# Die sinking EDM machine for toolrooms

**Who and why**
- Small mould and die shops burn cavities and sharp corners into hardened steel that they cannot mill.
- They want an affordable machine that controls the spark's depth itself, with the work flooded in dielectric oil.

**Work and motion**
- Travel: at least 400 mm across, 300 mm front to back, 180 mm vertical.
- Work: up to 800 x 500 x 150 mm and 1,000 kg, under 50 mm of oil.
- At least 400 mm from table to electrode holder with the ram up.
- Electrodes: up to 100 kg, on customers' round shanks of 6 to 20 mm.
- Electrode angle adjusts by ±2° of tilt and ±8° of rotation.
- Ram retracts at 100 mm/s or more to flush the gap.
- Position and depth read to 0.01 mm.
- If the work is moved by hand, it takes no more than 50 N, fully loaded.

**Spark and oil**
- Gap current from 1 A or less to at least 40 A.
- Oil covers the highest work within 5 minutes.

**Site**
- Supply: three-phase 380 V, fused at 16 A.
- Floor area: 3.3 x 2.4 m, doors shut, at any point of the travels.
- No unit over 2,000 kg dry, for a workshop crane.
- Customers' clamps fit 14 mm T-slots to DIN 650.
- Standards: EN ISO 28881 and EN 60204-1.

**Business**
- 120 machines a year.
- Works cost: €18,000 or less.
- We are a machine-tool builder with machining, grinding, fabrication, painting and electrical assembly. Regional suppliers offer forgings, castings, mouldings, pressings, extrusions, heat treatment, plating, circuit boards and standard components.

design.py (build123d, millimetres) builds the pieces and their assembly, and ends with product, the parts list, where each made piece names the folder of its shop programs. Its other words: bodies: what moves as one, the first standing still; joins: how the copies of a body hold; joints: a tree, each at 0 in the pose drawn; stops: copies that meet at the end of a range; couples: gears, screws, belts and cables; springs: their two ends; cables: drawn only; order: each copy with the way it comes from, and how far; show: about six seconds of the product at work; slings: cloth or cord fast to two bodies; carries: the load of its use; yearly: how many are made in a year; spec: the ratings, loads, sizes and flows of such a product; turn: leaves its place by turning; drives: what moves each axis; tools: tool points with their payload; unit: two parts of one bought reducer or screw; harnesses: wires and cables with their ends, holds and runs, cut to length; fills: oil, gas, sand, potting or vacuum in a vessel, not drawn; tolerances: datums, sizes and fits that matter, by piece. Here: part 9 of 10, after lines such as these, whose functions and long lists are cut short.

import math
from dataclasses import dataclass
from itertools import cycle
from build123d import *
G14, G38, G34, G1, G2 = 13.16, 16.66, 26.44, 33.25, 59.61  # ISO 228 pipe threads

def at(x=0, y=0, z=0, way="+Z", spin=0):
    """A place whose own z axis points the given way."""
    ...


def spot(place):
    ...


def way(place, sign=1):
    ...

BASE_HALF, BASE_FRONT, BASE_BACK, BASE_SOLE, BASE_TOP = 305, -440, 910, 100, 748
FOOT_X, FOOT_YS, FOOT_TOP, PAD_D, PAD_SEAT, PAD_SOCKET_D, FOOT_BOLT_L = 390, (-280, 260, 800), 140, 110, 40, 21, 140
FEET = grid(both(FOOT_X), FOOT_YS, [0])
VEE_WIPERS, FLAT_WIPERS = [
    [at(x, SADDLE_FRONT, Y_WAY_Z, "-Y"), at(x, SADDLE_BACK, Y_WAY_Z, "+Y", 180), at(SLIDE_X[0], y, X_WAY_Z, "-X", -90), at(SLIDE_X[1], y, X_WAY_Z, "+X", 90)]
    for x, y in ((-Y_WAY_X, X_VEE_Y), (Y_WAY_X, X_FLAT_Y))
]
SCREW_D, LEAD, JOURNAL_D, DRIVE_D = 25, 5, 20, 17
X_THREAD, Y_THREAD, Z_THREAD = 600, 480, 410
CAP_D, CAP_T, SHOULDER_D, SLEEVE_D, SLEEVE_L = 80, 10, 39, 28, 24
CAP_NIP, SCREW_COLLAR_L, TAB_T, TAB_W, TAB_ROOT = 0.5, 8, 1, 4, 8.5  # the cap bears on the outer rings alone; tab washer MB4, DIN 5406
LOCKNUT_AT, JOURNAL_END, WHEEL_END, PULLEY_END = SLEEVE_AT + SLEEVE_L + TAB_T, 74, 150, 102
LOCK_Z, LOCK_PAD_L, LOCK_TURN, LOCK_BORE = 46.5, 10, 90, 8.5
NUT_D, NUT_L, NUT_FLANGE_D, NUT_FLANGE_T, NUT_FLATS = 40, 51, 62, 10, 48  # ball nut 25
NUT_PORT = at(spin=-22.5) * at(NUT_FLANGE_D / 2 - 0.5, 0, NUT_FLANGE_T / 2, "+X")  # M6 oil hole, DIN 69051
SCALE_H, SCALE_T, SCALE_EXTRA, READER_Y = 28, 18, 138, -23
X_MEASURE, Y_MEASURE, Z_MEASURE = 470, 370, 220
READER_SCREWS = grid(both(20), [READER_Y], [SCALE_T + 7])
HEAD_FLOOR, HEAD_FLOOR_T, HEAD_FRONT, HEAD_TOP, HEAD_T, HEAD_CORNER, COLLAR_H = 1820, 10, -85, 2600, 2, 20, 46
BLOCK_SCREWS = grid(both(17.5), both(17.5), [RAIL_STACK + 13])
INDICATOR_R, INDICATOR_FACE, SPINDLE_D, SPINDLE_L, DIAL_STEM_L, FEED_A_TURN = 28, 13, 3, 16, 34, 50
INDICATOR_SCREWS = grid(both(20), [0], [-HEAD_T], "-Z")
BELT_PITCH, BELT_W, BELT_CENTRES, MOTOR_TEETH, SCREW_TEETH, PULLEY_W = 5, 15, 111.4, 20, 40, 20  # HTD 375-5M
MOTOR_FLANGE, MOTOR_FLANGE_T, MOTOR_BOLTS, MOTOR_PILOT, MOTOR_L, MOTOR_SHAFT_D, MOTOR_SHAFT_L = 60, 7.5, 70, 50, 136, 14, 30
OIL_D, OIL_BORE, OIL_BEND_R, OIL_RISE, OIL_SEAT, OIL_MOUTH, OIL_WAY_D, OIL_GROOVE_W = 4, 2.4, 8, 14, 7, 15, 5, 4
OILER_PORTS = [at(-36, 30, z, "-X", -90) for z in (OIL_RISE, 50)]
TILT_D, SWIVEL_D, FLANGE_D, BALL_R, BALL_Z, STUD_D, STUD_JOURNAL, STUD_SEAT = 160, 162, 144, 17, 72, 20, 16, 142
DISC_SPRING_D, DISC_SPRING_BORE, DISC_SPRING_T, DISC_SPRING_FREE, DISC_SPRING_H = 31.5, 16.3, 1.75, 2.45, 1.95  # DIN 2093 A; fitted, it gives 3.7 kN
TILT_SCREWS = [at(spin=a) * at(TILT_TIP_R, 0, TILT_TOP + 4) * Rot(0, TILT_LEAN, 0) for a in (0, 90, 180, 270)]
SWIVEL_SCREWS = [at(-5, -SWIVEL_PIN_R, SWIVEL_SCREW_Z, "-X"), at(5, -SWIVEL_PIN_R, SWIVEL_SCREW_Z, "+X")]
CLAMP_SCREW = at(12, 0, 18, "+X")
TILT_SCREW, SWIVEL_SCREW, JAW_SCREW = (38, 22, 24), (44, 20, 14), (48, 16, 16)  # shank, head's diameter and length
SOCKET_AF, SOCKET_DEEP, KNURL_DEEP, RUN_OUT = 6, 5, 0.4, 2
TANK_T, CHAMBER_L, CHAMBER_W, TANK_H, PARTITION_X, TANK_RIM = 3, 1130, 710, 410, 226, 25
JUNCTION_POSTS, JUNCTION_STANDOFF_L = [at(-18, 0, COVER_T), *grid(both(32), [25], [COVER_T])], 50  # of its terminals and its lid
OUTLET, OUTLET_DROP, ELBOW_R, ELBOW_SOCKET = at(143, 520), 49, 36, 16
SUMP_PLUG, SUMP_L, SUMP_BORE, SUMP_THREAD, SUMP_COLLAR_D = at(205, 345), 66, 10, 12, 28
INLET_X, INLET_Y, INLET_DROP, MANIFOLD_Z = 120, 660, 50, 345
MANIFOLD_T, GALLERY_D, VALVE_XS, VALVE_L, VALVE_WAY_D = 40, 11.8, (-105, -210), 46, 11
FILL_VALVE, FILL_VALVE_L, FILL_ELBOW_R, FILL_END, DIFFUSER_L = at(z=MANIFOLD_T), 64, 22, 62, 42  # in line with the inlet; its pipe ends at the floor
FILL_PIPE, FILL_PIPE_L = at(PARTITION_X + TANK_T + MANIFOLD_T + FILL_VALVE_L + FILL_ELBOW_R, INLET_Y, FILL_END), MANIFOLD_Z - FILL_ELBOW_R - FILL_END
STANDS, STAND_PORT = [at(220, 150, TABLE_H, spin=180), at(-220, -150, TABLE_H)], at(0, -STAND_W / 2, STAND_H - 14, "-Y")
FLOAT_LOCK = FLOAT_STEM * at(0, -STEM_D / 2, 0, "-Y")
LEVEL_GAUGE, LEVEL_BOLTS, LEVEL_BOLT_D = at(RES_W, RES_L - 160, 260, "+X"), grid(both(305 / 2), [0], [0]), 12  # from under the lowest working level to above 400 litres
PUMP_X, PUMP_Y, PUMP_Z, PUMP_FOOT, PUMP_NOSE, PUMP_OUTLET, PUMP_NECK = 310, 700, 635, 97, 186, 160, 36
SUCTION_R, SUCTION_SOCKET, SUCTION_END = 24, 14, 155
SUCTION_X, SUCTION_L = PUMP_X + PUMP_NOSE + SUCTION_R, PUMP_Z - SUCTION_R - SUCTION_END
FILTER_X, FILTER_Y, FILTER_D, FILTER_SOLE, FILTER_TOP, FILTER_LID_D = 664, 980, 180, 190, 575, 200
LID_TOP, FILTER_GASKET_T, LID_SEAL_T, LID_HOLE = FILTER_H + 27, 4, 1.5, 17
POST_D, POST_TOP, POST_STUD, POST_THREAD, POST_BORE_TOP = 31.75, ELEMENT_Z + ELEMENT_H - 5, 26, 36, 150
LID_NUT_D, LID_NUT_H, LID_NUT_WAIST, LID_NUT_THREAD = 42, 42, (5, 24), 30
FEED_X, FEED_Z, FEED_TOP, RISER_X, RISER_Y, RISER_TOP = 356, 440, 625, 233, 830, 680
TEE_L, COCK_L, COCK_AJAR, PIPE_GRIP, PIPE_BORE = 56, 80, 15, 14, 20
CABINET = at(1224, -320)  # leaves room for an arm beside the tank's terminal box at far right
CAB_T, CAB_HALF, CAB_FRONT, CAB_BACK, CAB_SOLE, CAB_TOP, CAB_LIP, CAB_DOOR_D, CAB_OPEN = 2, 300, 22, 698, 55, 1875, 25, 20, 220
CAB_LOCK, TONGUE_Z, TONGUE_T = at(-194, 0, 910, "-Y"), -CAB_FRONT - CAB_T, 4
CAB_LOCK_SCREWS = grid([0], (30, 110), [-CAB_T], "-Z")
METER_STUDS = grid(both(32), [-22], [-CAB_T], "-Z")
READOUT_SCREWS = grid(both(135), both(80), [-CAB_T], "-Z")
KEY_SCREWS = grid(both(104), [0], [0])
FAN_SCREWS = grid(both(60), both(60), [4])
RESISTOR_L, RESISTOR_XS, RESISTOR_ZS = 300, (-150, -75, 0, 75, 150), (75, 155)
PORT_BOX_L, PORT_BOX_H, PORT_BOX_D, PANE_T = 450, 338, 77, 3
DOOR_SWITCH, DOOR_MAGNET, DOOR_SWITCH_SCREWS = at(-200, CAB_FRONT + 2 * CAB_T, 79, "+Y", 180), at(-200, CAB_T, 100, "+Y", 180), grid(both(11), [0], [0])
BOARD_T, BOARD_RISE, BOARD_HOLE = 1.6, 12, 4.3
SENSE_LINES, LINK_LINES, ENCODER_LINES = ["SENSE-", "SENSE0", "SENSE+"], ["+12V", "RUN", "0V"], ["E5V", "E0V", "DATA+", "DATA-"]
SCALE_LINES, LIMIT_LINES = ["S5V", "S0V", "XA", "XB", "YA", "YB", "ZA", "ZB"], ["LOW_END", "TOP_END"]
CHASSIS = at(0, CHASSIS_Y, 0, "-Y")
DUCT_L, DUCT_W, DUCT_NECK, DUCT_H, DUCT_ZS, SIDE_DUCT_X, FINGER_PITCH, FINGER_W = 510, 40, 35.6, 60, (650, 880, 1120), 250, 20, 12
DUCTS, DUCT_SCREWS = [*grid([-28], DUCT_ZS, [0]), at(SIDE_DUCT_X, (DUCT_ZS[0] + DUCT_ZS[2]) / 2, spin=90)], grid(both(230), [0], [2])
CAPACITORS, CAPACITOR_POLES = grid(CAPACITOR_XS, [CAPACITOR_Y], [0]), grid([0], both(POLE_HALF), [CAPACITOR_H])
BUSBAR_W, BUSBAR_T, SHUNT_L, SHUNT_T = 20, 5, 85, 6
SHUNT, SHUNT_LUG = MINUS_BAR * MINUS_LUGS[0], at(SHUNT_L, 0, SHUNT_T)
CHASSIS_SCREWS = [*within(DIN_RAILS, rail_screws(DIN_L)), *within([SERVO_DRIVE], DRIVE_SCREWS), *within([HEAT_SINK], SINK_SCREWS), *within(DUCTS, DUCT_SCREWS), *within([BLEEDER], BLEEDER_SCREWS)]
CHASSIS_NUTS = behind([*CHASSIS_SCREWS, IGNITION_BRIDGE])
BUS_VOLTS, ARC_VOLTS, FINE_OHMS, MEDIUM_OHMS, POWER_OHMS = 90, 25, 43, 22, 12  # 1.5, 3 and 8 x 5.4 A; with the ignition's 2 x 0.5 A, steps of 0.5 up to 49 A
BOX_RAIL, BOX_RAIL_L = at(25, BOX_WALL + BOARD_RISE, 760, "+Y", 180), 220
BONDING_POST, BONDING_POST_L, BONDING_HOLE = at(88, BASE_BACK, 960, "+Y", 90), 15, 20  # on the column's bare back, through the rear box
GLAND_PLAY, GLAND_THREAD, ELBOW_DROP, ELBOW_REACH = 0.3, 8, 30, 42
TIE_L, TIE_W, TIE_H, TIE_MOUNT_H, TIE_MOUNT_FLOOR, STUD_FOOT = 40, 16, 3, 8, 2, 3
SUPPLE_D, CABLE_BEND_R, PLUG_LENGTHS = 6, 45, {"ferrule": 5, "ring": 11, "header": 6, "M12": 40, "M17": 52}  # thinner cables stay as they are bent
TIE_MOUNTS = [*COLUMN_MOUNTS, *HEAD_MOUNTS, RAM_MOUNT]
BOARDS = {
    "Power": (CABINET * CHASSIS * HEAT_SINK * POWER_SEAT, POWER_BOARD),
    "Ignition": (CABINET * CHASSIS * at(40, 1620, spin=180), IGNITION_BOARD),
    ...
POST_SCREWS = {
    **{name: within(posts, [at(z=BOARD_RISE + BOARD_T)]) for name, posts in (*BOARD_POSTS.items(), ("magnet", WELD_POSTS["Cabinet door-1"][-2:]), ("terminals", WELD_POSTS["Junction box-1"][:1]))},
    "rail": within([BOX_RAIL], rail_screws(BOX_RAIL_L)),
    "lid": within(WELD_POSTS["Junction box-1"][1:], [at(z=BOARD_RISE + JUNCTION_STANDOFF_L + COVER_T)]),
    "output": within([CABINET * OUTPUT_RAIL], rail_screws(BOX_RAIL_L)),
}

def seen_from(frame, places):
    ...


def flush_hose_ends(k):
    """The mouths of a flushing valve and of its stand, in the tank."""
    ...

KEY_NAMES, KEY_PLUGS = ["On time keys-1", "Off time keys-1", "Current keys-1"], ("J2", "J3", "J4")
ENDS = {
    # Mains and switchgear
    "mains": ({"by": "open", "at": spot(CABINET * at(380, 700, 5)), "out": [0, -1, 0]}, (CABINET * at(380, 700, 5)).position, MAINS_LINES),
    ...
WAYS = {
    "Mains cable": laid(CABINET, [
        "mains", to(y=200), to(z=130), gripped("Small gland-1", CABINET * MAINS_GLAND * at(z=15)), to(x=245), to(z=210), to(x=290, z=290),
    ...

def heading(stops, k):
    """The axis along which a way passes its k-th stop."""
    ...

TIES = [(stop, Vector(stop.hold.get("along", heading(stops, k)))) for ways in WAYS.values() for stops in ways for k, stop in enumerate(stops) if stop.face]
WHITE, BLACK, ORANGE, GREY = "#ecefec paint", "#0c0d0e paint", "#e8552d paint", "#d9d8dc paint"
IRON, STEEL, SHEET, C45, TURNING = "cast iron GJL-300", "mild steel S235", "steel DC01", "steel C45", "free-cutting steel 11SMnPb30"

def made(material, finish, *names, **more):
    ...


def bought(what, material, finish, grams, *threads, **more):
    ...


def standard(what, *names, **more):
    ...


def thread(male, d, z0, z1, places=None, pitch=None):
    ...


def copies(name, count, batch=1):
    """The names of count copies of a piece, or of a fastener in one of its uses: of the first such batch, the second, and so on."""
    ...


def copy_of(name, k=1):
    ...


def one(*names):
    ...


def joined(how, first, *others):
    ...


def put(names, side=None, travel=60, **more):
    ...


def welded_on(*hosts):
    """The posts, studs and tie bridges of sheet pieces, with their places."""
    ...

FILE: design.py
def post_screws(*things):
    return [name for thing in things for name in copies(f"{thing} post screw", len(POST_SCREWS[thing]))]


def gland_steps(name, place, k=1):
    return [put(f"{name} gland-{k}", way(place), 20), put(f"{name} gland nut-{k}", way(place, -1), 40)]


def mount_steps(*numbers, lift=20):
    return [put(copy_of(name, k), way(TIE_MOUNTS[k - 1]), lift) for k in numbers for name in ("Tie mount", "Tie mount screw")]


def wires(first, second, gauge, amps, *nets):
    """Single wires for the nets named, or else for all that two ends share."""
    return first, second, nets or [net for net in dict.fromkeys(ENDS[first][2]) if net in ENDS[second][2]], amps, gauge, None


def cable(first, second, kind, d, amps):
    return first, second, [net for net in ENDS[first][2] if net in ENDS[second][2]], amps, kind, d


def duct_of(stops):
    corners = [Location(stop.at) for stop in stops if not stop.end]
    for name, duct in zip(DUCT_NAMES, DUCTS):
        if len(corners) > 1 and all(abs(x) < DUCT_L / 2 + DUCT_W and abs(y) < 1 and z < DUCT_H for x, y, z in map(spot, seen_from(CABINET * CHASSIS * duct, corners))):
            return {"in": name}


def free_length(stops):
    """Along the stops, less what the bends cut off and the plugs take up."""
    legs = [b.at - a.at for a, b in zip(stops, stops[1:])]
    length = sum(leg.length for leg in legs) - sum(PLUG_LENGTHS.get(ENDS[stop.end][0].get("by", "header").split()[0], 0) for stop in stops if stop.end)
    for a, b in zip(legs, legs[1:]):
        half = math.radians(max(a.get_angle(b), 1)) / 2
        length -= 2 * (math.tan(half) - half) * min(CABLE_BEND_R, min(a.length, b.length) / 2 / math.tan(half))
    return round(1.001 * length + 0.05, 1) if len(legs) == 1 else round(length)


def passed(runs, *ends):
    """The runs between two ends: what is left when all other branches are pruned."""
    labels = [label for run in runs for label in run]
    kept = [run for run in runs if all(label in ends or labels.count(label) > 1 for label in run)]
    return runs if kept == runs else passed(kept, *ends)


def harness(name, after, *leads, **later):
    """Ends, holds and runs from a harness's ways, and a pin at each end for every wire and core; later gives the step of an end that is made afterwards."""
    ends, holds, stretches, runs = {}, {}, {}, []
    for stops in WAYS[name]:
        names = {k: stop.end or "{:.0f} {:.0f} {:.0f}".format(*stop.at) for k, stop in enumerate(stops) if stop.end or stop.hold is not None}
        for k, label in names.items():
            if stops[k].end:
                ends[label] = ENDS[label][0] | ({"after": later[label]} if label in later else {})
            else:
                bridge = {"tie": f"Tie bridge-{n}" for n, (stop, _) in enumerate(TIES, 1) if stop is stops[k]}
                holds.setdefault(label, {"at": spot(Location(stops[k].at)), "along": list(heading(stops, k)), **stops[k].hold, **bridge})
        stretches |= {(names[a], names[b]): stops[a : b + 1] for a, b in zip(names, list(names)[1:])}
    springy = [run for first, second, _, _, kind, d in leads if d and (d > SUPPLE_D or "robot" in kind or "hose" in kind) for run in passed(list(stretches), first, second)]
    for (first, second), stops in stretches.items():
        lay = dict(stops[-1].lay or duct_of(stops) or ({"length": free_length(stops)} if (first, second) in springy else {"dressed": True}))
        among_wires = name == "Control loom" and first in holds and second in holds
        if springy.count((first, second)) + among_wires > 1 and not stops[-1].lay:
            lay["cover"] = "ties"
        runs.append({"via": [first, lay.pop("length", 0), *[spot(Location(stop.at)) for stop in stops[1:-1]], second], **lay})
    pins = {(label, net): cycle([str(k) for k, own in enumerate(ENDS[label][2], 1) if own == net]) for label in ends for net in ENDS[label][2]}
    singles, cables = [], []
    for first, second, nets, amps, kind, d in leads:
        cores = [[net, next(pins[first, net]), next(pins[second, net]), *(["green-yellow", 0] if net == "PE" else [colour + THICK_CORES.get(net, "") * ("hybrid" in kind), amps])] for net, colour in zip(nets, cycle(CORE_COLOURS if d else kind.split()[-1:]))]
        if d:
            cables.append({"kind": kind, "d": d, "from": first, "to": second, **({"cores": cores} if cores else {})})
        else:
            singles += [[net, f"{first}.{a}", f"{second}.{b}", f"{kind.rsplit(' ', 1)[0]} {colour}", load] for net, a, b, colour, load in cores]
    return {"name": name, "after": after, "ends": ends, "holds": holds, "runs": runs, "wires": singles, "cables": cables}


def wheel_body(axis, k):
    return [f"{axis} screw-1", *copies("Bearing inner ring", 2, k), *[copy_of(name, k) for name in ("Bearing sleeve", "Tab washer", "Lock nut", "Key", "Dial", "Dial set screw", "Handwheel", "Wheel handle", "Wheel washer", "Wheel screw")]]


def wiper_copies(k):
    return [*[copy for name in ("Vee wiper", "Flat wiper", "Vee wiper plate", "Flat wiper plate") for copy in copies(name, 2, k)], *copies("Wiper screw", 8, k)]


def wiper_steps(*ends):
    return [put(names, way(VEE_WIPERS[k - 1]), 20) for k in ends for names in ([f"Vee wiper-{k}", f"Flat wiper-{k}"], [f"Vee wiper plate-{k}", f"Flat wiper plate-{k}"], copies("Wiper screw", 4, k))]


def axis_units(axis, length, measure, end):
    screw, scale = f"ball screw and nut 25 x 5, C5, preloaded, thread {length} long", f"linear scale slim, measures {measure}, 5 micron, 5 V"
    wheel_screw = thread(False, 6, end - 16, end) if end > PULLEY_END else []
    return {
        f"{axis} screw": bought(screw, "bearing steel", "bright steel", round(3.5 * length + 2 * end), thread(True, SCREW_D, CAP_T - length, CAP_T - SCREW_COLLAR_L, pitch=LEAD), thread(True, JOURNAL_D, LOCKNUT_AT - 2, JOURNAL_END, pitch=1), wheel_screw),
        f"{axis} nut": bought(screw, "bearing steel", "grey steel", 368, thread(False, SCREW_D, NUT_FLANGE_T - NUT_L, NUT_FLANGE_T, pitch=LEAD), thread(False, 6, -8, 0, [NUT_PORT])),
        f"{axis} scale": bought(scale, "aluminium", "aluminium", round(0.4 * (measure + SCALE_EXTRA))),
        f"{axis} reader": bought(scale, "zinc", "dark grey paint", 81, thread(False, 4, -19, -7, READER_SCREWS)),
    }

BEARING, RAIL = "angular contact bearing 7204, 20 x 47 x 14, 40 deg", "profile rail and two carriages 25, standard, 480 long, 26.5 kN"
SERVO, OIL_PUMP = "AC servo motor 60, 230 V 400 W, 3000 rpm, with 24 V brake and round encoder cap", "centrifugal pump with motor 380 V 0.75 kW, 2800 rpm, 80 l/min at 2 bar"
FLUSH_VALVE, FILL_COCK, COCK, FAN = "plug valve G3/8 with extended neck and lever", "plug valve G3/4, male and female, with extended neck and lever", "plug valve G3/4 with lever", "axial fan 135 x 38 with shaded-pole motor, 230 V 25 W"
CASTOR, CAB_HINGE, DOOR_LOCK = "swivel castor 50 with brake and stem M12, 200 kg", "weld-on lift-off hinge 12 x 80 with leaves", "cabinet lock with key and tongue"
TRAVEL_DIAL, OIL_GAUGE = f"travel dial 60 with spring-loaded measuring wheel, {FEED_A_TURN} a turn, back mounting", "pressure gauge 63, 0 to 4 bar, back entry G1/4, front flange"
DRAG_CHAIN, LEVEL_SWITCH = "drag chain 18 x 30 inside, split cross bars, R 38, with end brackets", "float switch with thermostat 60 C, 24 V, its stem sliding in a rod clamp"
INSTRUMENT_SCREWS, DOOR_SCREWS, BACK_SCREWS = copies("Instrument screw", 9), copies("Door screw", 6), copies("Back panel screw", 18)
LINK_NAMES = ("lower", "upper")
KERBS = copies("Tray kerb", 2)
WAY_PIPES = ("Y vee pipe", "Y flat pipe", "X vee pipe", "X flat pipe")
CABINET_NUTS = {panel: copies("Cabinet nut", 4, k) for k, panel in enumerate(one("Cabinet left", "Cabinet right", "Cabinet roof", "Top hood"), 1)}
PANE_NUT_NAMES, ISOLATOR_NUT_NAMES = copies("Cabinet nut", 4, 5), copies("Cabinet nut", 2, 11)
CABINET_NUTS["Chassis-1"] = copies("Cabinet nut", 22 + len(CHASSIS_NUTS))[22:]
CHASSIS_SCREW_NAMES = copies("Chassis screw", len(CHASSIS_SCREWS))
SWIVEL_NAMES = ("left swivel screw", "right swivel screw")
TILT_NAMES = ("right tilt screw", "rear tilt screw", "left tilt screw", "front tilt screw")
GATE_NAMES = ("drain", "weir")
VALVE_NAMES = ("rear flush valve", "front flush valve")
FAN_NAMES = ("left fan", "right fan")
RAIL_NAMES, DUCT_NAMES = [*copies("DIN rail", 2), *copies("Short rail", 2)], one("Lower duct", "Middle duct", "Upper duct", "Side duct")
POT_NAMES, TANK_PARTS = one("Gap potentiometer", "Jump potentiometer"), one("Tank shell", "Tank right wall", "Tank partition", "Junction box", "Chain block")
MAIN_SWITCH = "lockable main switch 3-pole 25 A 400 V with earth terminal, front mounting"
GLANDS = {"Sensor": 16, "Small": 20, "Table": 25, "Large": 32}
CORE_COLOURS = ("brown", "black", "grey", "blue", "white", "red", "yellow", "green", "violet", "orange")
THICK_CORES = dict.fromkeys([*SCALE_LINES[:2], *ENCODER_LINES[:2]], " 0.5 mm2")  # the 5 V supplies in hybrid cables
BOX_WIRED = copy_of("Flame sensor screw")
CABINET_WIRED, MAINS_WIRE, SMALL_WIRE, GAP_WIRE, CONTROL_WIRE = copy_of("Door switch screw"), "2.5 mm2 black", "1 mm2 black", "16 mm2 flex red", "AWG22 flex blue"
SCALE_CABLE, LIMIT_CABLE, OIL_TUBE = ("4x0.14 screened robot cable", 4.4, 0.1), ("3x0.14 cable", 3.5, 0.02), ("white nylon hose 4x2.5", OIL_D, 0)

product = {
    "name": "Die sinking EDM machine 540",
    "yearly": 120,
    "pieces": {
        **made(IRON, BLACK, "Base", threads=thread(False, 20, BASE_SOLE, FOOT_TOP, FEET)),
        **made(IRON, WHITE, "Saddle", "Column", "Head housing"),
        **made(IRON, GREY, "Slide"),
        **made(IRON, "ground steel", "Table", "Ram"),
        **made("cast iron", BLACK, "Levelling pad"),
        **made("cast iron", WHITE, "Bearing housing"),
        **made("PTFE slideway liner", "#6b706c plastic", "Y vee liner", "Y flat liner", "X vee liner", "X flat liner"),
        **made(STEEL, BLACK, "Drip tray", "Tray kerb", "Skirt left", "Skirt right", "Skirt front", "Skirt back", "Lifting beam"),
        **made(C45, "bright steel", "Keep strip"),
        **made(STEEL, BLACK, "Tank shell", "Tank left wall", "Tank right wall", "Tank sill", "Hinge post", "Hinge post cap", "Tank partition", "Gauge wall", "Drain wall", "Weir wall", "Compartment lid", "Gate guide", "Rod bush"),
        **made(STEEL, BLACK, "Door skin", "Door liner", "Door stiffener", "Hinge strap", "Hinge lug", "Door strike", "Clamp lug", "Gutter", "Sensor post", "Sensor arm"),
        **made(STEEL, BLACK, "Gutter spout", threads=thread(True, G34, 0, PIPE_GRIP)),
        **made(STEEL, BLACK, "Drain nipple", threads=thread(True, G2, 0, ELBOW_SOCKET)),
        **made(STEEL, BLACK, "Sump nipple", threads=thread(True, G38, -SUMP_L, SUMP_THREAD - SUMP_L)),
        **made(STEEL, BLACK, "Inlet pipe", threads=thread(True, G34, 0, PIPE_GRIP, [at(INLET_X, INLET_Y, -INLET_DROP)])),
        **made(STEEL, BLACK, "Feed pipe", threads=thread(True, G34, -PIPE_GRIP, 0, [at(FEED_X, FILTER_Y, FEED_TOP)])),
        **made(STEEL, BLACK, "Riser pipe", threads=thread(True, G34, -PIPE_GRIP, 0, [at(RISER_X, RISER_Y, RISER_TOP)])),
        **made(STEEL, "zinc steel", "Suction pipe", threads=thread(True, G1, 0, PIPE_GRIP, [at(), at(z=SUCTION_L - PIPE_GRIP)])),
        **made(STEEL, "zinc steel", "Fill pipe", threads=thread(True, G34, 0, PIPE_GRIP, [at(), at(z=FILL_PIPE_L - PIPE_GRIP)])),
        **made(STEEL, BLACK, "Reservoir shell", "Reservoir end", "Baffle", "Reservoir skid", "Screen ledge", "Deck", "Pump bearer", "Filter shell", "Filter floor", "Filter seat"),
        **made(STEEL, "zinc steel", "Gate", "Gate rod", "Lock tongue"),
        **made(STEEL, "blackened steel", "Travel stop", "Y nut bracket", "X nut bracket", "Z nut bracket", "Clamp link", "Clamp lever"),
        **made(STEEL, ORANGE, "Door rail"),
        **made(STEEL, GREY, "Floor bar", "Head floor"),
        **made(SHEET, ORANGE, "Head collar"),
        **made(SHEET, WHITE, "Front way cover left", "Front way cover right", "Rear way cover left", "Rear way cover right", "Way cover nose", "Junction box"),
        **made(SHEET, WHITE, "Column hatch", "Rear box", "Rear box end", "Rear box cowl", "Rear box back", "Head cover", "Head cap", "Head back", "Top hood", "Fan plate", "Hood back"),
        **made(SHEET, GREY, "Cabinet left", "Cabinet right", "Cabinet floor", "Cabinet roof", "Cabinet back", "Chassis", "Port box", "Socket well"),
        **made(SHEET, "#171718 paint", "Cabinet door", "Control panel"),
        **made(SHEET, "#3a3c3c paint", "Return screen"),
        **made("galvanised steel DX51D", "zinc steel", "Resistor rack", "Limit dog", "Vee wiper plate", "Flat wiper plate"),
        **made("felt", "grey felt", "Vee wiper", "Flat wiper"),
        **made("copper", "copper", *WAY_PIPES, "Y nut pipe", "Z nut pipe"),
        **made(C45, "blackened steel", "Bearing cap", "Bearing sleeve", "Platen", "Tilt plate", "Clamp cam"),
        **made(C45, "chrome", "Chuck flange", threads=thread(False, 8, 10, 36, SWIVEL_SCREWS)),
        **made(C45, "blackened steel", "Swivel ring", threads=thread(False, 8, 0, 25, TILT_SCREWS)),
        **made(C45, "blackened steel", "Ball stud", threads=thread(True, 12, STUD_SEAT + 2, STUD_SEAT + 20)),
        **made(C45, "chrome", "Electrode plate"),
        **made(C45, "blackened steel", "Electrode holder", threads=thread(False, 8, 4, 26, [CLAMP_SCREW])),
        **made(C45, "blackened steel", "Tilt screw", threads=thread(True, 8, 0, TILT_SCREW[0] - RUN_OUT)),
        **made(C45, "blackened steel", "Swivel screw", threads=thread(True, 8, 0, SWIVEL_SCREW[0] - RUN_OUT)),
        **made(C45, "blackened steel", "Electrode clamp screw", threads=thread(True, 8, 0, JAW_SCREW[0] - RUN_OUT)),
        **made(STEEL, BLACK, "Filter post", threads=thread(True, 16, LID_TOP + POST_STUD - POST_THREAD, LID_TOP + POST_STUD)),
        **made(TURNING, "blackened steel", "Filter nut", threads=thread(False, 16, 0, LID_NUT_THREAD)),
        **made("aluminium A356", BLACK, "Filter lid", "Handwheel"),
        **made("aluminium 6061-T6", "aluminium", "Dial", "Manifold", "Motor bridge", "Y reader arm", "X reader arm", "Z reader arm"),
        **made("aluminium 6063-T6", "aluminium", "Heat sink"),
        **made("brass C360", "brass", "Lock pad"),
        **made("G10 laminate", "#d9a36a plastic", "Insulating plate", "Insulating disc"),
        **made("acrylic", "#e8552d plastic", "Name plate"),
        **made("acrylic", "clear", "Port pane"),
        **made("rubber NBR", "black rubber", "Filter gasket"),
        **made("foam", "black rubber", "Door seal"),  # closed-cell NBR sponge
        **made(STEEL, "bright steel", "Table pad"),
        **made("FR4", "green paint", *[f"{name} board" for name in BOARDS]),
        **made("copper ETP", "copper", "Plus bar", "Minus bar", "Resistor bar"),
        **made(SHEET, WHITE, "Rear box floor", "Junction box lid"),
        **made(STEEL, BLACK, "Y chain shelf", "X chain shelf", "Chain block"),
        **made(SHEET, GREY, "Lacing bar"),
        **axis_units("Y", Y_THREAD, Y_MEASURE, WHEEL_END - 1),
        **axis_units("X", X_THREAD, X_MEASURE, WHEEL_END - 1),
        **axis_units("Z", Z_THREAD, Z_MEASURE, PULLEY_END),
        "Bearing outer ring": bought(BEARING, "bearing steel 100Cr6", "ground steel", 50),
        "Bearing inner ring": bought(BEARING, "bearing steel 100Cr6", "ground steel", 61),
        "Lock nut": bought("lock nut KM4, M20x1", "steel", "blackened steel", 19, thread(False, 20, 0, 6, pitch=1)),
        "Tab washer": bought("tab washer MB4, DIN 5406, 20 x 36 x 1", "steel", "bright steel", 4),
        "Disc spring": bought(f"disc spring DIN 2093 A {DISC_SPRING_D} x {DISC_SPRING_BORE} x {DISC_SPRING_T}, free height {DISC_SPRING_FREE}", "spring steel", "blackened steel", 8),
        "Key": bought("parallel key DIN 6885 A 5x5x20", "steel C45", "steel", 4),
        "Wheel washer": bought("shaft end washer 6.6 x 28 x 3", "steel", "blackened steel", 14),
        "Wheel handle": bought("revolving handle 90, M8", "bakelite and steel", "black plastic", 90, thread(True, 8, -14, 0)),
        "Lock lever": bought("clamping lever 63, M10 x 60", "zinc and steel", "black paint", 110, thread(True, 10, LOCK_PAD_L, 70)),
        "Eye bolt": bought("swivelling eye bolt M16, grade 10, 1500 kg in any direction", "alloy steel", "zinc steel", 290, thread(True, 16, -24, 0)),
        "Oil junction": bought("way oil junction block, push-in, tube 4", "aluminium and brass", "aluminium", 60),
        "Oil distributor": bought("way oil distributor with 5 metering units, tube 4", "aluminium and brass", "aluminium", 150),
        "Oil elbow": bought("swivel compression elbow M6, tube 4", "brass", "brass", 14, thread(True, 6, -5, 0)),
        "Metering elbow": bought("swivel compression elbow M6 with metering unit, tube 4", "brass", "brass", 15, thread(True, 6, -5, 0)),
        "Oil pipe clip": bought("stand-off tube clip 4, M4", "PA6", "white plastic", 2),
        "Grease nipple": bought("grease nipple M6, DIN 71412 A, straight", "zinc steel", "zinc steel", 3.1, thread(True, 6, -5.5, 0)),
        "Sealing ring M12": bought("sealing washer DIN 7603 A 12 x 18 x 1.5", "copper", "copper", 2),
        "Tray sealing ring": bought("sealing washer DIN 7603 A 8 x 14 x 1", "copper", "copper", 1),
        "Tray sealant": bought("oil-proof polyurethane joint sealant, from the cartridge", "rubber PU", "black rubber", 160),
        "Filter sealing ring": bought("sealing washer 16 x 24 x 1.5", "copper", "copper", 3),
        "Oiler": bought("one-shot hand oiler 0.5 l, 8 ml a stroke", "aluminium and plastic", "aluminium", 900, thread(False, 6, -8, 0, OILER_PORTS)),
        "Flame sensor": bought("infrared flame sensor 24 V with relay", "ABS", "white plastic", 180),
        "Limit switch": bought("inductive proximity switch 40 x 26 x 12, range 4, 24 V, NC", "PBT-GF30", "yellow plastic", 20),
        "Z rail": bought(RAIL, "bearing steel", "ground steel", 1540),
        "Z block": bought(RAIL, "bearing steel", "ground steel", 510, thread(False, 6, -21, -13, BLOCK_SCREWS)),
        "Ram buffer": bought("rubber buffer 20 x 10, M6", "rubber", "black rubber", 10, thread(True, 6, -9, 0)),
        "Screw pulley": bought("timing pulley HTD 5M, 40 teeth, bore 17", "aluminium", "aluminium", 160, thread(False, 4, DRIVE_D / 2, DRIVE_D / 2 + 6, [at(0, 0, PULLEY_W + 4, "+Y")])),
        "Motor pulley": bought("timing pulley HTD 5M, 20 teeth, bore 14", "aluminium", "aluminium", 40, thread(False, 4, MOTOR_SHAFT_D / 2, MOTOR_SHAFT_D / 2 + 6, [at(0, 0, PULLEY_W + 4, "+Y")])),
        "Z belt": bought("timing belt HTD 5M, 15 wide, endless, 375 long, 75 teeth", "rubber", "black rubber", 22, flexible=True),
        "Z motor case": bought(SERVO, "aluminium and steel", "black paint", 1270),
        "Z motor shaft": bought(SERVO, "steel C45", "steel", 290),
        "Depth dial hand": bought(TRAVEL_DIAL, "steel", "blackened steel", 9),
        "Depth dial": bought(TRAVEL_DIAL, "steel and glass", "#dedad8 paint", 150, thread(False, 3, -10, -2, INDICATOR_SCREWS)),
        "Ram bellows": bought("bellows way cover 172 x 150, 10 folds, 50 to 300 long", "fabric", "black rubber", 190, flexible=True),
        "Spiral cover": bought("telescopic spiral cover for a 25 spindle, bore 30, 40 to 550 long, with centring flanges", "spring steel", "blackened steel", 380),
        "Gate knob": bought("ball knob DIN 319, 35, M8", "bakelite", "black plastic", 30, thread(False, 8, 0, 15)),
        "Cam pin": bought("slotted spring pin ISO 8752 3 x 20, heavy duty, 6.32 kN", "spring steel", "oiled spring steel", 0.662, flexible=True),
        "Gauge line grommet": bought("push-in grommet NBR, hole 10, bore 6, panel 3", "rubber NBR", "black rubber", 0.7, flexible=True),
        "Thumb screw": bought("knurled thumb screw M5x12", "steel", "blackened steel", 10, thread(True, 5, 0, 12)),
        "Gutter hose end": bought("crimped hose end DN22 with union nut G3/4", "steel", "blackened steel", 120, thread(False, G34, 0, PIPE_GRIP - 2)),
        "Level glass": bought("oil sight glass, column type, two hollow bolts M12 at 305, with seals", "PA6 and steel", "clear", 215, thread(True, LEVEL_BOLT_D, -12, 0, LEVEL_BOLTS)),
        **standard("ISO4035 M12", "Level glass nut"),
        "Sump cap": bought("pipe cap G3/8", "steel", "blackened steel", 24, thread(False, G38, 0, 10)),
        "Drain hose": bought("spiral suction hose 2 inch, 350 long", "rubber NBR", "black rubber", 350, flexible=True),
        "Drain hose clip": bought("worm drive hose clip 50-70", "stainless steel", "stainless steel", 28),
        "Drain elbow": bought("elbow G2, malleable iron", "cast iron", "zinc steel", 700, thread(False, G2, 0, ELBOW_SOCKET, [at(way="-Z"), at(ELBOW_R, 0, ELBOW_R, "+X")])),
        "Drain street elbow": bought("street elbow G2, malleable iron", "cast iron", "zinc steel", 700, thread(True, G2, -ELBOW_SOCKET, 0), thread(False, G2, 0, ELBOW_SOCKET, [at(ELBOW_R, 0, ELBOW_R, "+X")])),
        "Drain hose tail": bought("hose tail G2", "steel", "zinc steel", 400, thread(True, G2, -ELBOW_SOCKET, 0)),
        "Gauge hand": bought(OIL_GAUGE, "steel", "blackened steel", 1.5),
        "Pressure gauge": bought(OIL_GAUGE, "stainless steel", "#e6e6e8 paint", 210, thread(True, G14, -46, -34)),
        "Gauge elbow": bought("push-in elbow, female G1/4, tube 6", "brass", "chrome", 38, thread(False, G14, 0, 10)),
        "Gauge line fitting": bought("push-in connector, male G1/4, tube 6", "brass", "chrome", 28, thread(True, G14, -9, 0)),
        "Inlet socket": bought("pipe socket G3/4", "steel", "zinc steel", 70, thread(False, G34, 0, 2 * PIPE_GRIP)),
        "Flush valve body": bought(FLUSH_VALVE, "brass", "chrome", 200, thread(True, G38, -12, 0), thread(False, G38, VALVE_L - PIPE_GRIP, VALVE_L)),
        "Flush valve plug": bought(FLUSH_VALVE, "brass", "red paint", 55),
        "Rear flush hose": bought("oil hose NBR 8 x 15 with swivel ends G3/8, 980 long", "rubber NBR", "black rubber", 200, thread(True, G38, -12, 0, flush_hose_ends(0)), flexible=True),
        "Front flush hose": bought("oil hose NBR 8 x 15 with swivel ends G3/8, 930 long", "rubber NBR", "black rubber", 190, thread(True, G38, -12, 0, flush_hose_ends(1)), flexible=True),
        "Nozzle stand": bought("flushing nozzle on segmented hose 300 long, on a base with switched permanent magnet, 600 N, port G3/8", "steel", "black plastic", 1200, thread(False, G38, -PIPE_GRIP, 0, [STAND_PORT])),
        "Fill valve body": bought(FILL_COCK, "brass", "chrome", 390, thread(True, G34, -12, 0), thread(False, G34, FILL_VALVE_L - PIPE_GRIP, FILL_VALVE_L)),
        "Fill valve plug": bought(FILL_COCK, "brass", "red paint", 90),
        "Fill elbow": bought("street elbow G3/4, malleable iron", "cast iron", "zinc steel", 140, thread(True, G34, -PIPE_GRIP, 0), thread(False, G34, 0, PIPE_GRIP, [at(FILL_ELBOW_R, 0, FILL_ELBOW_R, "+X")])),
        "Fill diffuser": bought("slotted tank diffuser G3/4", "steel", "zinc steel", 150, thread(False, G34, 0, PIPE_GRIP)),
        "Float switch": bought(LEVEL_SWITCH, "PA6 and stainless steel", "stainless steel", 90),
        "Float clamp": bought(LEVEL_SWITCH, "PA6 and stainless steel", "black plastic", 100, thread(False, 5, 0, 10, [FLOAT_LOCK])),
        "Pump case": bought(OIL_PUMP, "cast iron and aluminium", "#2b1a1e paint", 14000, thread(False, G34, PUMP_NECK - PIPE_GRIP, PUMP_NECK, [at(PUMP_OUTLET)]), thread(False, G1, PUMP_NOSE - SUCTION_SOCKET, PUMP_NOSE, [at(way="+X")])),
        "Pump rotor": bought(OIL_PUMP, "steel and brass", "brass", 3000),
        "Suction elbow": bought("street elbow G1, malleable iron", "cast iron", "zinc steel", 200, thread(True, G1, -SUCTION_SOCKET, 0), thread(False, G1, 0, SUCTION_SOCKET, [at(SUCTION_R, 0, SUCTION_R, "+X")])),
        "Foot valve": bought("foot valve G1 with flat low-level strainer 220, closed on top against vortices", "stainless steel", "stainless steel", 1800, thread(False, G1, 0, PIPE_GRIP)),
        "Filter element": bought("paper filter cartridge 150 x 32 x 350, 10 micron", "paper and steel", "#e6d9a8 paint", 900),
        "Feed tee": bought("tee G3/4 x G1/4 x G3/4", "cast iron", "zinc steel", 190, thread(False, G34, 0, PIPE_GRIP, [at(), at(z=TEE_L - PIPE_GRIP)]), thread(False, G14, 12, 28, [at(0, 0, TEE_L / 2, "+X")])),
        "Pressure switch": bought("pressure switch 0.5 to 6 bar, G1/4, 24 V", "steel and ABS", "#2c4f9e plastic", 330, thread(True, G14, -12, 0, [at(way="+X")])),
        "Supply cock body": bought(COCK, "brass", "brass", 330, thread(False, G34, 0, PIPE_GRIP, [at(), at(z=COCK_L - PIPE_GRIP)])),
        "Supply cock plug": bought(COCK, "brass", "brass", 80),
        "Hose end": bought("crimped swivel hose end DN19, G3/4", "steel", "#cfc49a paint", 380, thread(True, G34, -PIPE_GRIP, 0)),
        "Pump hose": bought("oil hose DN19, 850 long", "rubber NBR", "black rubber", 650, flexible=True),
        "Supply hose": bought("oil hose DN19, 2900 long", "rubber NBR", "black rubber", 2200, flexible=True),
        "Hose tape": bought("wrapping tape 75 wide", "PVC", "#b9bab8 plastic", 15, flexible=True),
        "Supply hose clip": bought("P-clip 36, M6", "steel", "blackened steel", 25),
        "Castor fork": bought(CASTOR, "steel", "zinc steel", 195, thread(True, 12, 0, 16)),
        "Castor wheel": bought(CASTOR, "PA6", "black plastic", 60),
        "Cabinet hinge pin": bought(CAB_HINGE, STEEL, "black paint", 45),
        "Cabinet hinge eye": bought(CAB_HINGE, STEEL, "black paint", 35),
        "Door lock body": bought(DOOR_LOCK, "zinc", "#242426 paint", 220, thread(False, 4, -10, -2, CAB_LOCK_SCREWS)),
        "Door lock barrel": bought(DOOR_LOCK, "steel", "chrome", 75, thread(False, 5, TONGUE_Z - TONGUE_T + 0.5, TONGUE_Z + 9)),
        "Voltmeter": bought("moving coil panel meter 1 mA, scale 300 V", "ABS", "#dcd8e2 plastic", 90, thread(False, 3, -10, -2, METER_STUDS)),
        "Ammeter": bought("moving coil panel meter 50 A, 75 mV", "ABS", "#dcd8e2 plastic", 90, thread(False, 3, -10, -2, METER_STUDS)),
        "Readout": bought("three-axis EDM readout with depth relay, 24 V 12 W", "aluminium and ABS", "#353837 plastic", 1800, thread(False, 4, -10, -2, READOUT_SCREWS)),
        "Toggle switch": bought("miniature toggle switch 3 A", "steel", "chrome", 5, thread(True, 6, -2, 7, pitch=0.75)),
        **{name[:-2]: bought(f"potentiometer 24, {ohms}", "steel", "steel", 20, thread(True, 10, -2, 6, pitch=0.75)) for name, ohms in zip(POT_NAMES, ("10k", "100k, with switch"))},
        "Potentiometer nut": bought("panel nut M10x0.75", "steel", "zinc steel", 2, thread(False, 10, 0, 2, pitch=0.75)),
        "Control knob": bought("control knob 28, bore 6", "ABS", "#4a4a4e plastic", 10),
        "On time keys": bought("interlocked 12-key switch bank, orange keys", "steel and ABS", "#c8663c plastic", 90, thread(False, 3, -10, -2, KEY_SCREWS)),
        "Off time keys": bought("interlocked 12-key switch bank, grey keys", "steel and ABS", "#8e9490 plastic", 90, thread(False, 3, -10, -2, KEY_SCREWS)),
        "Current keys": bought("latching 12-key switch bank, red keys", "steel and ABS", "#b8483c plastic", 90, thread(False, 3, -10, -2, KEY_SCREWS)),
        "Emergency stop": bought("emergency stop button 22, head 40, 2 NC", "PA6", "#d8402a plastic", 60, thread(True, 22, -16, 0, pitch=1)),
        "Start button": bought("push button 22, green, 1 NO", "PA6", "#3f9a86 plastic", 35, thread(True, 22, -16, 0, pitch=1)),
        "Stop button": bought("push button 22, red, 1 NC", "PA6", "#b8305a plastic", 35, thread(True, 22, -16, 0, pitch=1)),
        "Button nut": bought("panel nut M22x1", "PA6", "black plastic", 3, thread(False, 22, 0, 6, pitch=1)),
        "Fan frame": bought(FAN, "aluminium", "black paint", 450, thread(False, 4, -16, -6, FAN_SCREWS)),
        "Fan rotor": bought(FAN, "PBT-GF30", "black plastic", 200),
        "Fan guard": bought("fan guard 135", "ABS", "#222224 plastic", 45),
        **{
            name: bought(f"ceramic wirewound resistor {ohms} ohm 500 W, 50 x 300", "ceramic", "#3f6b3a paint", 1100, thread(False, 6, 0, 14, [at(), at(z=RESISTOR_L - 14)]))
            for name, ohms in (("Fine resistor", FINE_OHMS), ("Medium resistor", MEDIUM_OHMS), ("Power resistor", POWER_OHMS))
        },
        "Bank thermostat": bought("bimetal disc thermostat, NC, opens at 130 C, 24 V 1 A, with leads", "ceramic and aluminium", "aluminium", 8),
        "Port box standoff": bought("hexagon standoff M5 x 75, male and female", "steel", "zinc steel", 31, thread(True, 5, -6, 0), thread(False, 5, PORT_BOX_D - CAB_T - 9, PORT_BOX_D - CAB_T)),
        **{
            name: bought(f"hexagon standoff M4 x {length}, male and female", "brass", "chrome", length // 3, thread(True, 4, -5, 0), thread(False, 4, length - 9, length))
            for name, length in (("Board standoff", BOARD_RISE), ("Junction box standoff", JUNCTION_STANDOFF_L))
        },
        **dict.fromkeys(("Cable socket", "Cable plug"), bought("heavy-duty modular connector with locking lever, 500 V, inserts from 10 to 70 A", "aluminium and PC", "#2c2e2e paint", 190)),
        "Transformer": bought("three-phase isolating transformer 6 kVA, 380 V to 66, 200 and 230 V", "electrical steel and copper", "#5a4a36 paint", 65000),
        "DIN rail": bought("DIN rail 35 x 7.5, 400 long", "steel", "zinc steel", 140),
        "Rail end clip": bought("rail end clip with clamping screw", "PA6", "grey plastic", 13),
        "Short rail": bought(f"DIN rail 35 x 7.5, {BOX_RAIL_L} long", "steel", "zinc steel", 77),
        "Bonding post": bought("hexagon earthing post M6 x 15, male and female", "brass", "chrome", 9, thread(True, 6, -7, 0), thread(False, 6, BONDING_POST_L - 9, BONDING_POST_L)),
        "Supply block": bought("rail distribution terminal, 8 x 2.5 mm2, 24 A", "PA6", "#3b62b0 plastic", 70),
        "Earth block": bought("rail earth terminal, 8 x 4 mm2", "PA6", "#7fb63c plastic", 90),
        "Gap terminals": bought("rail terminal block, 3 joined earths and 3 poles 16 mm2, 76 A, two poles bridged", "PA6", "grey plastic", 240),
        "Drive terminals": bought("rail terminal block, 10 poles 2.5 mm2, 24 A", "PA6", "grey plastic", 90),
        "Tank terminals": bought("spring terminal block, 4 poles with two entries each", "PA6", "grey plastic", 12),
        "Main breaker": bought("circuit breaker 3-pole D16 400 V", "PA6", "white plastic", 340),
        "Gap breaker": bought("circuit breaker 3-pole C50 400 V", "PA6", "white plastic", 360),
        "Pump breaker": bought("motor circuit breaker 1.6 to 2.5 A, 400 V", "PA6", "grey plastic", 260),
        "Control breaker": bought("circuit breaker 2-pole C6 400 V", "PA6", "white plastic", 230),
        "Isolator body": bought(MAIN_SWITCH, "PA6", "yellow plastic", 210),
        "Isolator handle": bought(MAIN_SWITCH, "PA6", "red plastic", 30),
        "Door switch": bought("coded magnetic safety switch 24 V, with lead", "PBT-GF30", "red plastic", 40, thread(False, 4, 0, 9, DOOR_SWITCH_SCREWS)),
        "Door magnet": bought("coded magnet 36 x 22 x 8", "PBT-GF30", "red plastic", 15),
        "Tank door sensor": bought("inductive proximity switch M8 x 30, range 3, 24 V, NO, with lead", "stainless steel", "stainless steel", 12, thread(True, 8, -4, TANK_T, pitch=1)),
        "Contactor": bought("contactor 3-pole 25 A with 1 NC, coil 24 V DC", "PA6", "dark grey plastic", 530),
        "Gap contactors": bought("reversing contactor pair 65 A at 110 V DC, interlocked, with links and 2 NC in series, coils 24 V DC", "PA6", "dark grey plastic", 2000),
        "Inrush limiter": bought("three-phase inrush limiter 400 V 16 A, 22 ohm bridged after 0.3 s, for DIN rail", "PA6", "grey plastic", 350),
        "Safety relay": bought("two-channel emergency stop and guard monitor 24 V with manual reset and 2 NO safety contacts, for DIN rail", "PA6", "yellow plastic", 190),
        "Control supply": bought("rail power supply 380 V to 24 V 5 A 120 W", "aluminium", "aluminium", 600),
        "Servo drive": bought("servo drive 0.4 kW, 230 V, 2.8 A, 40 x 168 x 170", "aluminium and PC", "dark grey plastic", 1000),
        "Capacitor": bought("electrolytic capacitor 4700 uF 450 V, 76 x 143", "aluminium", "#20305a plastic", 900, thread(True, 12, -16, 0), thread(False, 5, -10, 0, CAPACITOR_POLES)),
        "Rectifier": bought("three-phase bridge rectifier 100 A 1200 V", "PBT-GF30 and copper", "black plastic", 200),
        "Blocking diode": bought("fast diode module 100 A 600 V", "PBT-GF30 and copper", "black plastic", 180),
        "Shunt": bought("shunt 50 A, 75 mV", "brass and manganin", "brass", 70, thread(False, 5, -SHUNT_T, 0, [SHUNT_LUG])),
        "Power MOSFET": bought("MOSFET IRFP4668, TO-247, 200 V", "epoxy and copper", "black plastic", 6),
        "MOSFET pad": bought("insulating thermal pad TO-247, 0.3, self-adhesive", "silicone rubber", "grey rubber", 0.3),
        "Ignition bridge": bought("bridge rectifier KBPC1010, 10 A 1000 V", "aluminium and epoxy", "aluminium", 25),
        "Ignition resistor": bought("ceramic wirewound resistor 510 ohm 200 W, 32 x 300", "ceramic", "#3f6b3a paint", 380, thread(False, 6, 0, 14, [at(), at(z=RESISTOR_L - 14)])),
        "Bleeder resistor": bought("aluminium-housed resistor 510 ohm 150 W, with leads", "aluminium", "aluminium", 260),
        "Weld post": bought("weld-on standoff M4, 8 x 12, with flange 20", STEEL, "copper", 7, thread(False, 4, BOARD_RISE - 9, BOARD_RISE)),
        "Earth stud": bought("earthing weld stud M6 with flange 20", STEEL, "copper", 8, thread(True, 6, STUD_FOOT, STUD_FOOT + 11)),
        "Tie bridge": bought("weld-on bridge for cable ties, 30 x 10", STEEL, "zinc steel", 2.7),
        "Tie mount": bought("screw-on mount for cable ties, 12 x 12, M4", "PA6", "white plastic", 1),
        **{name[:-2]: bought("slotted wiring duct 40 x 60, 510 long", "PVC", "grey plastic", 140) for name in DUCT_NAMES},
        "Duct lid": bought("snap-on lid for wiring duct 40, 510 long", "PVC", "grey plastic", 55, flexible=True),
        **{name: bought(DRAG_CHAIN, "PA6-GF30", "black plastic", grams) for name, grams in (("Y chain", 112), ("X chain", 128), ("Chain end", 15))},
        **{f"{name} gland": bought(f"cable gland M{size}x1.5", "PA6", "black plastic", size - 6, thread(True, size, -GLAND_THREAD, 0, pitch=1.5)) for name, size in GLANDS.items()},
        "Elbow gland": bought("elbow cable gland M16x1.5, long thread", "PA6", "black plastic", 18, thread(True, 16, 0, HEAD_FLOOR_T + 6, pitch=1.5)),
        **{f"{name} gland nut": bought(f"gland lock nut M{size}x1.5", "PA6", "black plastic", size // 6, thread(False, size, 0, 5, pitch=1.5)) for name, size in GLANDS.items()},
        "Roof grommet": bought("push-in grommet, silicone, hole 16, bore 11, panel 2", "silicone rubber", "black rubber", 1.5, flexible=True),
        "Column grommet": bought("push-in grommet NBR, hole 80, bore 70, panel 2", "rubber NBR", "black rubber", 13, flexible=True),
        "Entry grommet": bought("membrane grommet NBR, hole 25, panel 2", "rubber NBR", "black rubber", 4, flexible=True),
        **standard("ISO4032 M6", "Earth nut"),
        **standard("CLINCH M4", "Clinch nut M4"),
        **standard("ISO4762 M8x10", "Gap cable screw"),
        **standard("ISO7380 M3x12", "MOSFET screw"),
        **standard("ISO7380 M4x6", "Chain screw"),
        **standard("ISO7380 M4x10", "Button screw M4x10"),
        **standard("ISO7380 M5x8", "Lug screw"),
        **standard(f"ISO4017 M20x{FOOT_BOLT_L}", "Levelling bolt"),
        **standard("ISO4032 M20", "Levelling nut"),
        **standard("ISO4032 M12", "Capacitor nut"),
        **standard("ISO7040 M12", "Stud nut"),
        **standard("ORING 30x2.5", "Manifold O-ring"),
        **standard("ORING 20x2", "Table O-ring"),
        **standard("ISO7089 M12", "Stud washer"),
        **standard("ORING 12x2", "Dial tyre"),
        **standard("ISO4035 M6x0.75", "Toggle nut"),
        **standard("ISO4026 M4x6", "Pulley set screw"),
        **standard("ISO4026 M6x8", "Gallery plug"),
        **standard("ISO4026 M6x20", "Dial set screw"),
        **standard("CLINCH M5", "Clinch nut M5"),
        **standard("ISO2338 8x26", "Hinge pin"),
        **standard("ISO2338 8x45", "Clamp pin"),
        **standard("ISO2338 10x35", "Swivel pin"),
        **standard("ISO2338 6x24", "Housing dowel"),
        **standard("ISO2338 10x40", "Head dowel"),
        **standard("ISO2338 12x50", "Column dowel"),
        **standard("ISO2338 12x40", "Table dowel"),
        **standard("ISO4762 M4x16", "Cap screw M4x16"),
        **standard("ISO4762 M4x25", "Scale screw"),
        **standard("ISO4762 M4x30", "Chain end screw"),
        **standard("ISO4762 M5x12", "Bearing cap screw"),
        **standard("ISO4762 M5x16", "Cap screw M5x16"),
        **standard("ISO4762 M5x30", "Oil block screw"),
        **standard("ISO4762 M5x40", "Long arm screw"),
        **standard("ISO4762 M6x16", "Cap screw M6x16"),
        **standard("ISO4762 M6x20", "Cap screw M6x20"),
        **standard("ISO4762 M6x25", "Rail screw"),
        **standard("ISO4762 M6x40", "Manifold screw"),
        **standard("ISO4762 M8x20", "Pump screw"),
        **standard("ISO4762 M8x25", "Bridge screw"),
        **standard("ISO4762 M8x30", "Cap screw M8x30"),
        **standard("ISO4762 M8x35", "Chuck screw"),
        **standard("ISO4762 M8x45", "Housing screw"),
        **standard("ISO4762 M10x20", "Transformer screw"),
        **standard("ISO4762 M10x30", "Cap screw M10x30"),
        **standard("ISO4762 M12x150", "Table screw"),
        **standard("ISO4762 M12x90", "Beam screw"),
        **standard("ISO4762 M16x50", "Head screw"),
        **standard("ISO4762 M20x65", "Column screw"),
        **standard("ISO7380 M3x8", "Instrument screw"),
        **standard("ISO7380 M3x8", "Key bank screw", finish="blackened steel"),
        **standard("ISO7380 M4x8", "Button screw M4x8"),
        **standard("ISO7380 M4x12", "Button screw M4x12"),
        **standard("ISO7380 M4x12", "Fan screw", finish="blackened steel"),
        **standard("ISO7380 M5x10", "Button screw M5x10"),
        **standard("ISO7380 M5x12", "Button screw M5x12"),
        **standard("ISO7380 M6x10", "Button screw M6x10"),
        **standard("ISO7380 M8x16", "Button screw M8x16", finish="blackened steel"),
    },
    "bodies": {
        "frame": ["Base-1"],
        "saddle": [
            *one("Saddle", "Y flat liner", "Front way cover left", "Front way cover right", "Rear way cover left", "Rear way cover right", "Y reader", "Y reader arm", "X reader", "X reader arm"),
            *copies("Y vee liner", 2), *copies("Way cover nose", 2), *copies("Way cover screw", 8), *copies("Oil block screw", 4), *copies("Travel stop", 2, 2), *copies("Stop screw", 4, 2),
            *copies("Bearing housing", 2), *copies("Housing screw", 8), *copies("Housing dowel", 4), *copies("Bearing outer ring", 4), *copies("Bearing cap", 2), *copies("Bearing cap screw", 8), *copies("Lock pad", 2),
            *copies("Reader screw", 4), *copies("Long arm screw", 2), *copies("Arm screw", 2), "Keep strip-1", *copies("Keep strip screw", 4),
            *one("Oil junction", "Oil distributor", *WAY_PIPES), *copies("Oil elbow", 4), *copies("Gallery plug", 2), *copies("Oil pipe clip", 7)[5:], *copies("Oil clip screw", 7)[5:], *wiper_copies(1),
            *one("X chain shelf", "X chain", "Chain end"), *copies("Shelf screw", 3), *copies("Chain screw", 2, 2), *copies("Chain end screw", 2), *welded_on("X chain shelf-1", "Rear way cover right-1"),
        ],

        "table": [
            *one("Slide", "X flat liner", "X nut", "Spiral cover", "X nut bracket", "X scale", "Table"), *copies("X vee liner", 2), *copies("Nut flange screw", 6, 2), *copies("Hanger screw", 4), *copies("Scale screw", 2, 2), *copies("Table screw", 6),
            *copies("Table pad", 8), *copies("Table O-ring", 8), *copies("Table dowel", 2), *copies("Table sealing ring", 6), "Oil elbow-6", "Oil pipe clip-8", copy_of("Oil clip screw", 8), *wiper_copies(2),
            *one("Tank shell", "Tank left wall", "Tank right wall", "Tank sill", "Hinge post", "Hinge post cap", "Tank partition", "Gauge wall", "Drain wall", "Weir wall", "Compartment lid", "Gutter", "Gutter spout", "Gutter hose end", "Sump cap", "Junction box", "Pressure gauge"),
            *one("Drain nipple", "Drain elbow", "Drain street elbow", "Drain hose tail", "Drain hose", "Drain hose clip", "Sump nipple", "Inlet pipe", "Inlet socket", "Manifold", "Manifold O-ring", "Gauge line fitting", "Gauge line grommet", "Gauge elbow", "Sensor post", "Sensor arm", "Float clamp"), "Hose end-4", "Thumb screw-3",
            *copies("Compartment screw", 4), *copies("Gate guide", 4), *copies("Rod bush", 2), *copies("Hinge lug", 2), *copies("Hinge pin", 2), *copies("Clamp lug", 2), *copies("Clamp pin", 2),
            *INSTRUMENT_SCREWS[2:5], *copies("Manifold screw", 4), *copies("Flush valve body", 2), *copies("Nozzle stand", 2), *one("Rear flush hose", "Front flush hose", "Fill valve body", "Fill elbow", "Fill pipe", "Fill diffuser"),
            *copies("Chain end screw", 2, 2), "Chain end-2", *one("Chain block", "Tank door sensor", "Tank terminals", "Junction box lid"), "Sensor gland-2", "Sensor gland nut-2", *copies("Junction box standoff", 2), *post_screws("terminals", "lid"), "Gap cable screw-2", "Earth nut-6", *welded_on(*TANK_PARTS),
        ],
        "ram": [
            *one("Ram", "Z nut", "Z nut bracket", "Z reader", "Z reader arm", "Limit dog", "Platen", "Chuck flange"), *copies("Dog screw", 2),
            *copies("Z block", 4), *copies("Block screw", 16), *copies("Nut flange screw", 6, 3), *copies("Bracket screw", 4, 2), *copies("Reader screw", 2, 3), *copies("Arm screw", 2, 2),
            *copies("Platen screw", 4), *copies("Chuck screw", 4), *copies("Grease nipple", 5), *copies("Oil elbow", 2, 4), "Z nut pipe-1", "Tie mount-9", copy_of("Tie mount screw", 9),
        ],
        "chuck swivel": [*one("Swivel ring", "Swivel pin", "Ball stud", "Stud washer", "Stud nut"), *copies("Disc spring", 2)],
        "chuck tilt": [*one("Tilt plate", "Insulating disc", "Insulating plate", "Electrode plate", "Electrode holder", "Gap cable screw"), *copies("Insulator screw", 8), *copies("Holder screw", 4)],
        **{name: [f"Swivel screw-{k}"] for k, name in enumerate(SWIVEL_NAMES, 1)},
        **{name: [f"Tilt screw-{k}"] for k, name in enumerate(TILT_NAMES, 1)},
        "y wheel": wheel_body("Y", 1),
        "x wheel": wheel_body("X", 2),
        "y lock": ["Lock lever-1"],
        "x lock": ["Lock lever-2"],
        "z screw": ["Z screw-1", *copies("Bearing inner ring", 2, 3), "Bearing sleeve-3", "Tab washer-3", "Lock nut-3", "Key-3", "Screw pulley-1", "Pulley set screw-1"],
        "z motor": ["Z motor shaft-1", "Motor pulley-1", "Pulley set screw-2"],
        "electrode clamp": ["Electrode clamp screw-1"],
        "tank door": [*one("Door skin", "Door liner", "Door rail", "Door seal"), *copies("Door stiffener", 2), *copies("Hinge strap", 2), *copies("Door strike", 2)],
        **{f"{name} link": [f"Clamp link-{k}"] for k, name in enumerate(LINK_NAMES, 1)},
        **{f"{name} cam": [f"Clamp cam-{k}", f"Clamp lever-{k}", f"Cam pin-{k}"] for k, name in enumerate(LINK_NAMES, 1)},
        **{f"{name} gate": [f"Gate-{k}", f"Gate rod-{k}", f"Gate knob-{k}"] for k, name in enumerate(GATE_NAMES, 1)},
        **{f"{name} lock": [f"Thumb screw-{k}"] for k, name in enumerate(GATE_NAMES, 1)},
        **{name: [f"Flush valve plug-{k}"] for k, name in enumerate(VALVE_NAMES, 1)},
        **{name: [f"Fan rotor-{k}"] for k, name in enumerate(FAN_NAMES, 1)},
        "dial hand": one("Depth dial hand", "Dial tyre"),
        "gauge hand": ["Gauge hand-1"],
        "supply cock": ["Supply cock plug-1"],
        "fill valve": ["Fill valve plug-1"],
        "float": ["Float switch-1"],
        "float lock": ["Thumb screw-4"],
        "pump": ["Pump rotor-1"],
        "cabinet door": [
            *one("Cabinet door", "Control panel", "Door lock body", "Voltmeter", "Ammeter", "Readout", "Emergency stop", "Stop button"), *KEY_NAMES, "Name plate-2",
            *copies("Cabinet hinge eye", 3), *DOOR_SCREWS, *INSTRUMENT_SCREWS[5:], *copies("Toggle switch", 3), *copies("Toggle nut", 3),
            *POT_NAMES, *copies("Potentiometer nut", 2), *copies("Control knob", 2), *copies("Key bank screw", 6), *copies("Start button", 2), *copies("Button nut", 4),
            *one("Pulse board", "Servo board", "Door magnet"), *post_screws("Pulse", "Servo", "magnet"), "Earth nut-4", *welded_on("Cabinet door-1", "Control panel-1"),
        ],
        "isolator": ["Isolator handle-1"],
        "cabinet lock": one("Door lock barrel", "Lock tongue", "Tongue screw"),
    },
    "joins": [
        *joined("weld", "Drip tray-1", *one("Skirt left", "Skirt right", "Skirt front", "Skirt back")),
        *joined("weld", "Drip tray-1", "Lifting beam-1", *KERBS), [*KERBS, "weld"],
        *joined("glue", "Tray sealant-1", "Base-1", *KERBS),
        ["Sump nipple-2", "Drip tray-1", "weld"], ["Sump nipple-3", "Reservoir shell-1", "weld"],
        ["Name plate-1", "Skirt front-1", "glue"], ["Name plate-2", "Cabinet door-1", "glue"],
        *joined("glue", "Saddle-1", "Y flat liner-1", *copies("Y vee liner", 2)),
        *joined("glue", "Slide-1", "X flat liner-1", *copies("X vee liner", 2)),
        ["Way cover nose-1", "Front way cover left-1", "weld"], ["Way cover nose-2", "Front way cover right-1", "weld"],
        *joined("press", "Column-1", *copies("Column dowel", 2)), *joined("press", "Head housing-1", *copies("Head dowel", 2)),
        *joined("press", "Bearing housing-1", *copies("Housing dowel", 2)), *joined("press", "Bearing housing-2", *copies("Housing dowel", 2, 2)),
        *joined("press", "Base-1", *copies("Column dowel", 2)), *joined("press", "Column-1", *copies("Head dowel", 2)), *joined("press", "Saddle-1", *copies("Housing dowel", 4)),
        *[join for k, axis in enumerate("YXZ", 1) for join in joined("press", f"{axis} screw-1", *copies("Bearing inner ring", 2, k), f"Key-{k}")],  # journals m5, keyseats P9
        *[join for k, pipe in enumerate(one(*WAY_PIPES), 1) for join in joined("crimp", pipe, "Oil distributor-1", f"Oil elbow-{k}")],
        *joined("crimp", "Y nut pipe-1", "Metering elbow-1", "Oil elbow-5"), *joined("crimp", "Z nut pipe-1", *copies("Oil elbow", 2, 4)),
        *joined("weld", "Rear box-1", *one("Rear box floor", "Rear box end")), ["Rear box cowl-1", "Rear box end-1", "weld"], *joined("press", "Rear box-1", *copies("Rear box nut", 6)),
        ["Head cap-1", "Head cover-1", "weld"],
        *joined("press", "Swivel ring-1", "Swivel pin-1", "Ball stud-1"), ["Ram bellows-1", "Head floor-1", "glue"], ["Ram bellows-1", "Platen-1", "glue"],
        *joined("weld", "Tank shell-1", *one("Tank left wall", "Tank right wall", "Tank partition", "Gauge wall", "Drain wall", "Weir wall", "Gutter", "Junction box", "Drain nipple", "Sump nipple", "Inlet pipe", "Sensor post"), *copies("Clamp lug", 2)),
        *joined("weld", "Tank sill-1", *one("Tank shell", "Tank partition", "Tank right wall", "Hinge post")), *joined("weld", "Hinge post-1", *one("Tank shell", "Tank right wall", "Hinge post cap")),  # oil-tight seams
        *joined("weld", "Tank right wall-1", *copies("Hinge lug", 2)), *joined("weld", "Tank shell-1", *copies("Table pad", 8)), *joined("press", "Slide-1", *copies("Table dowel", 2)),
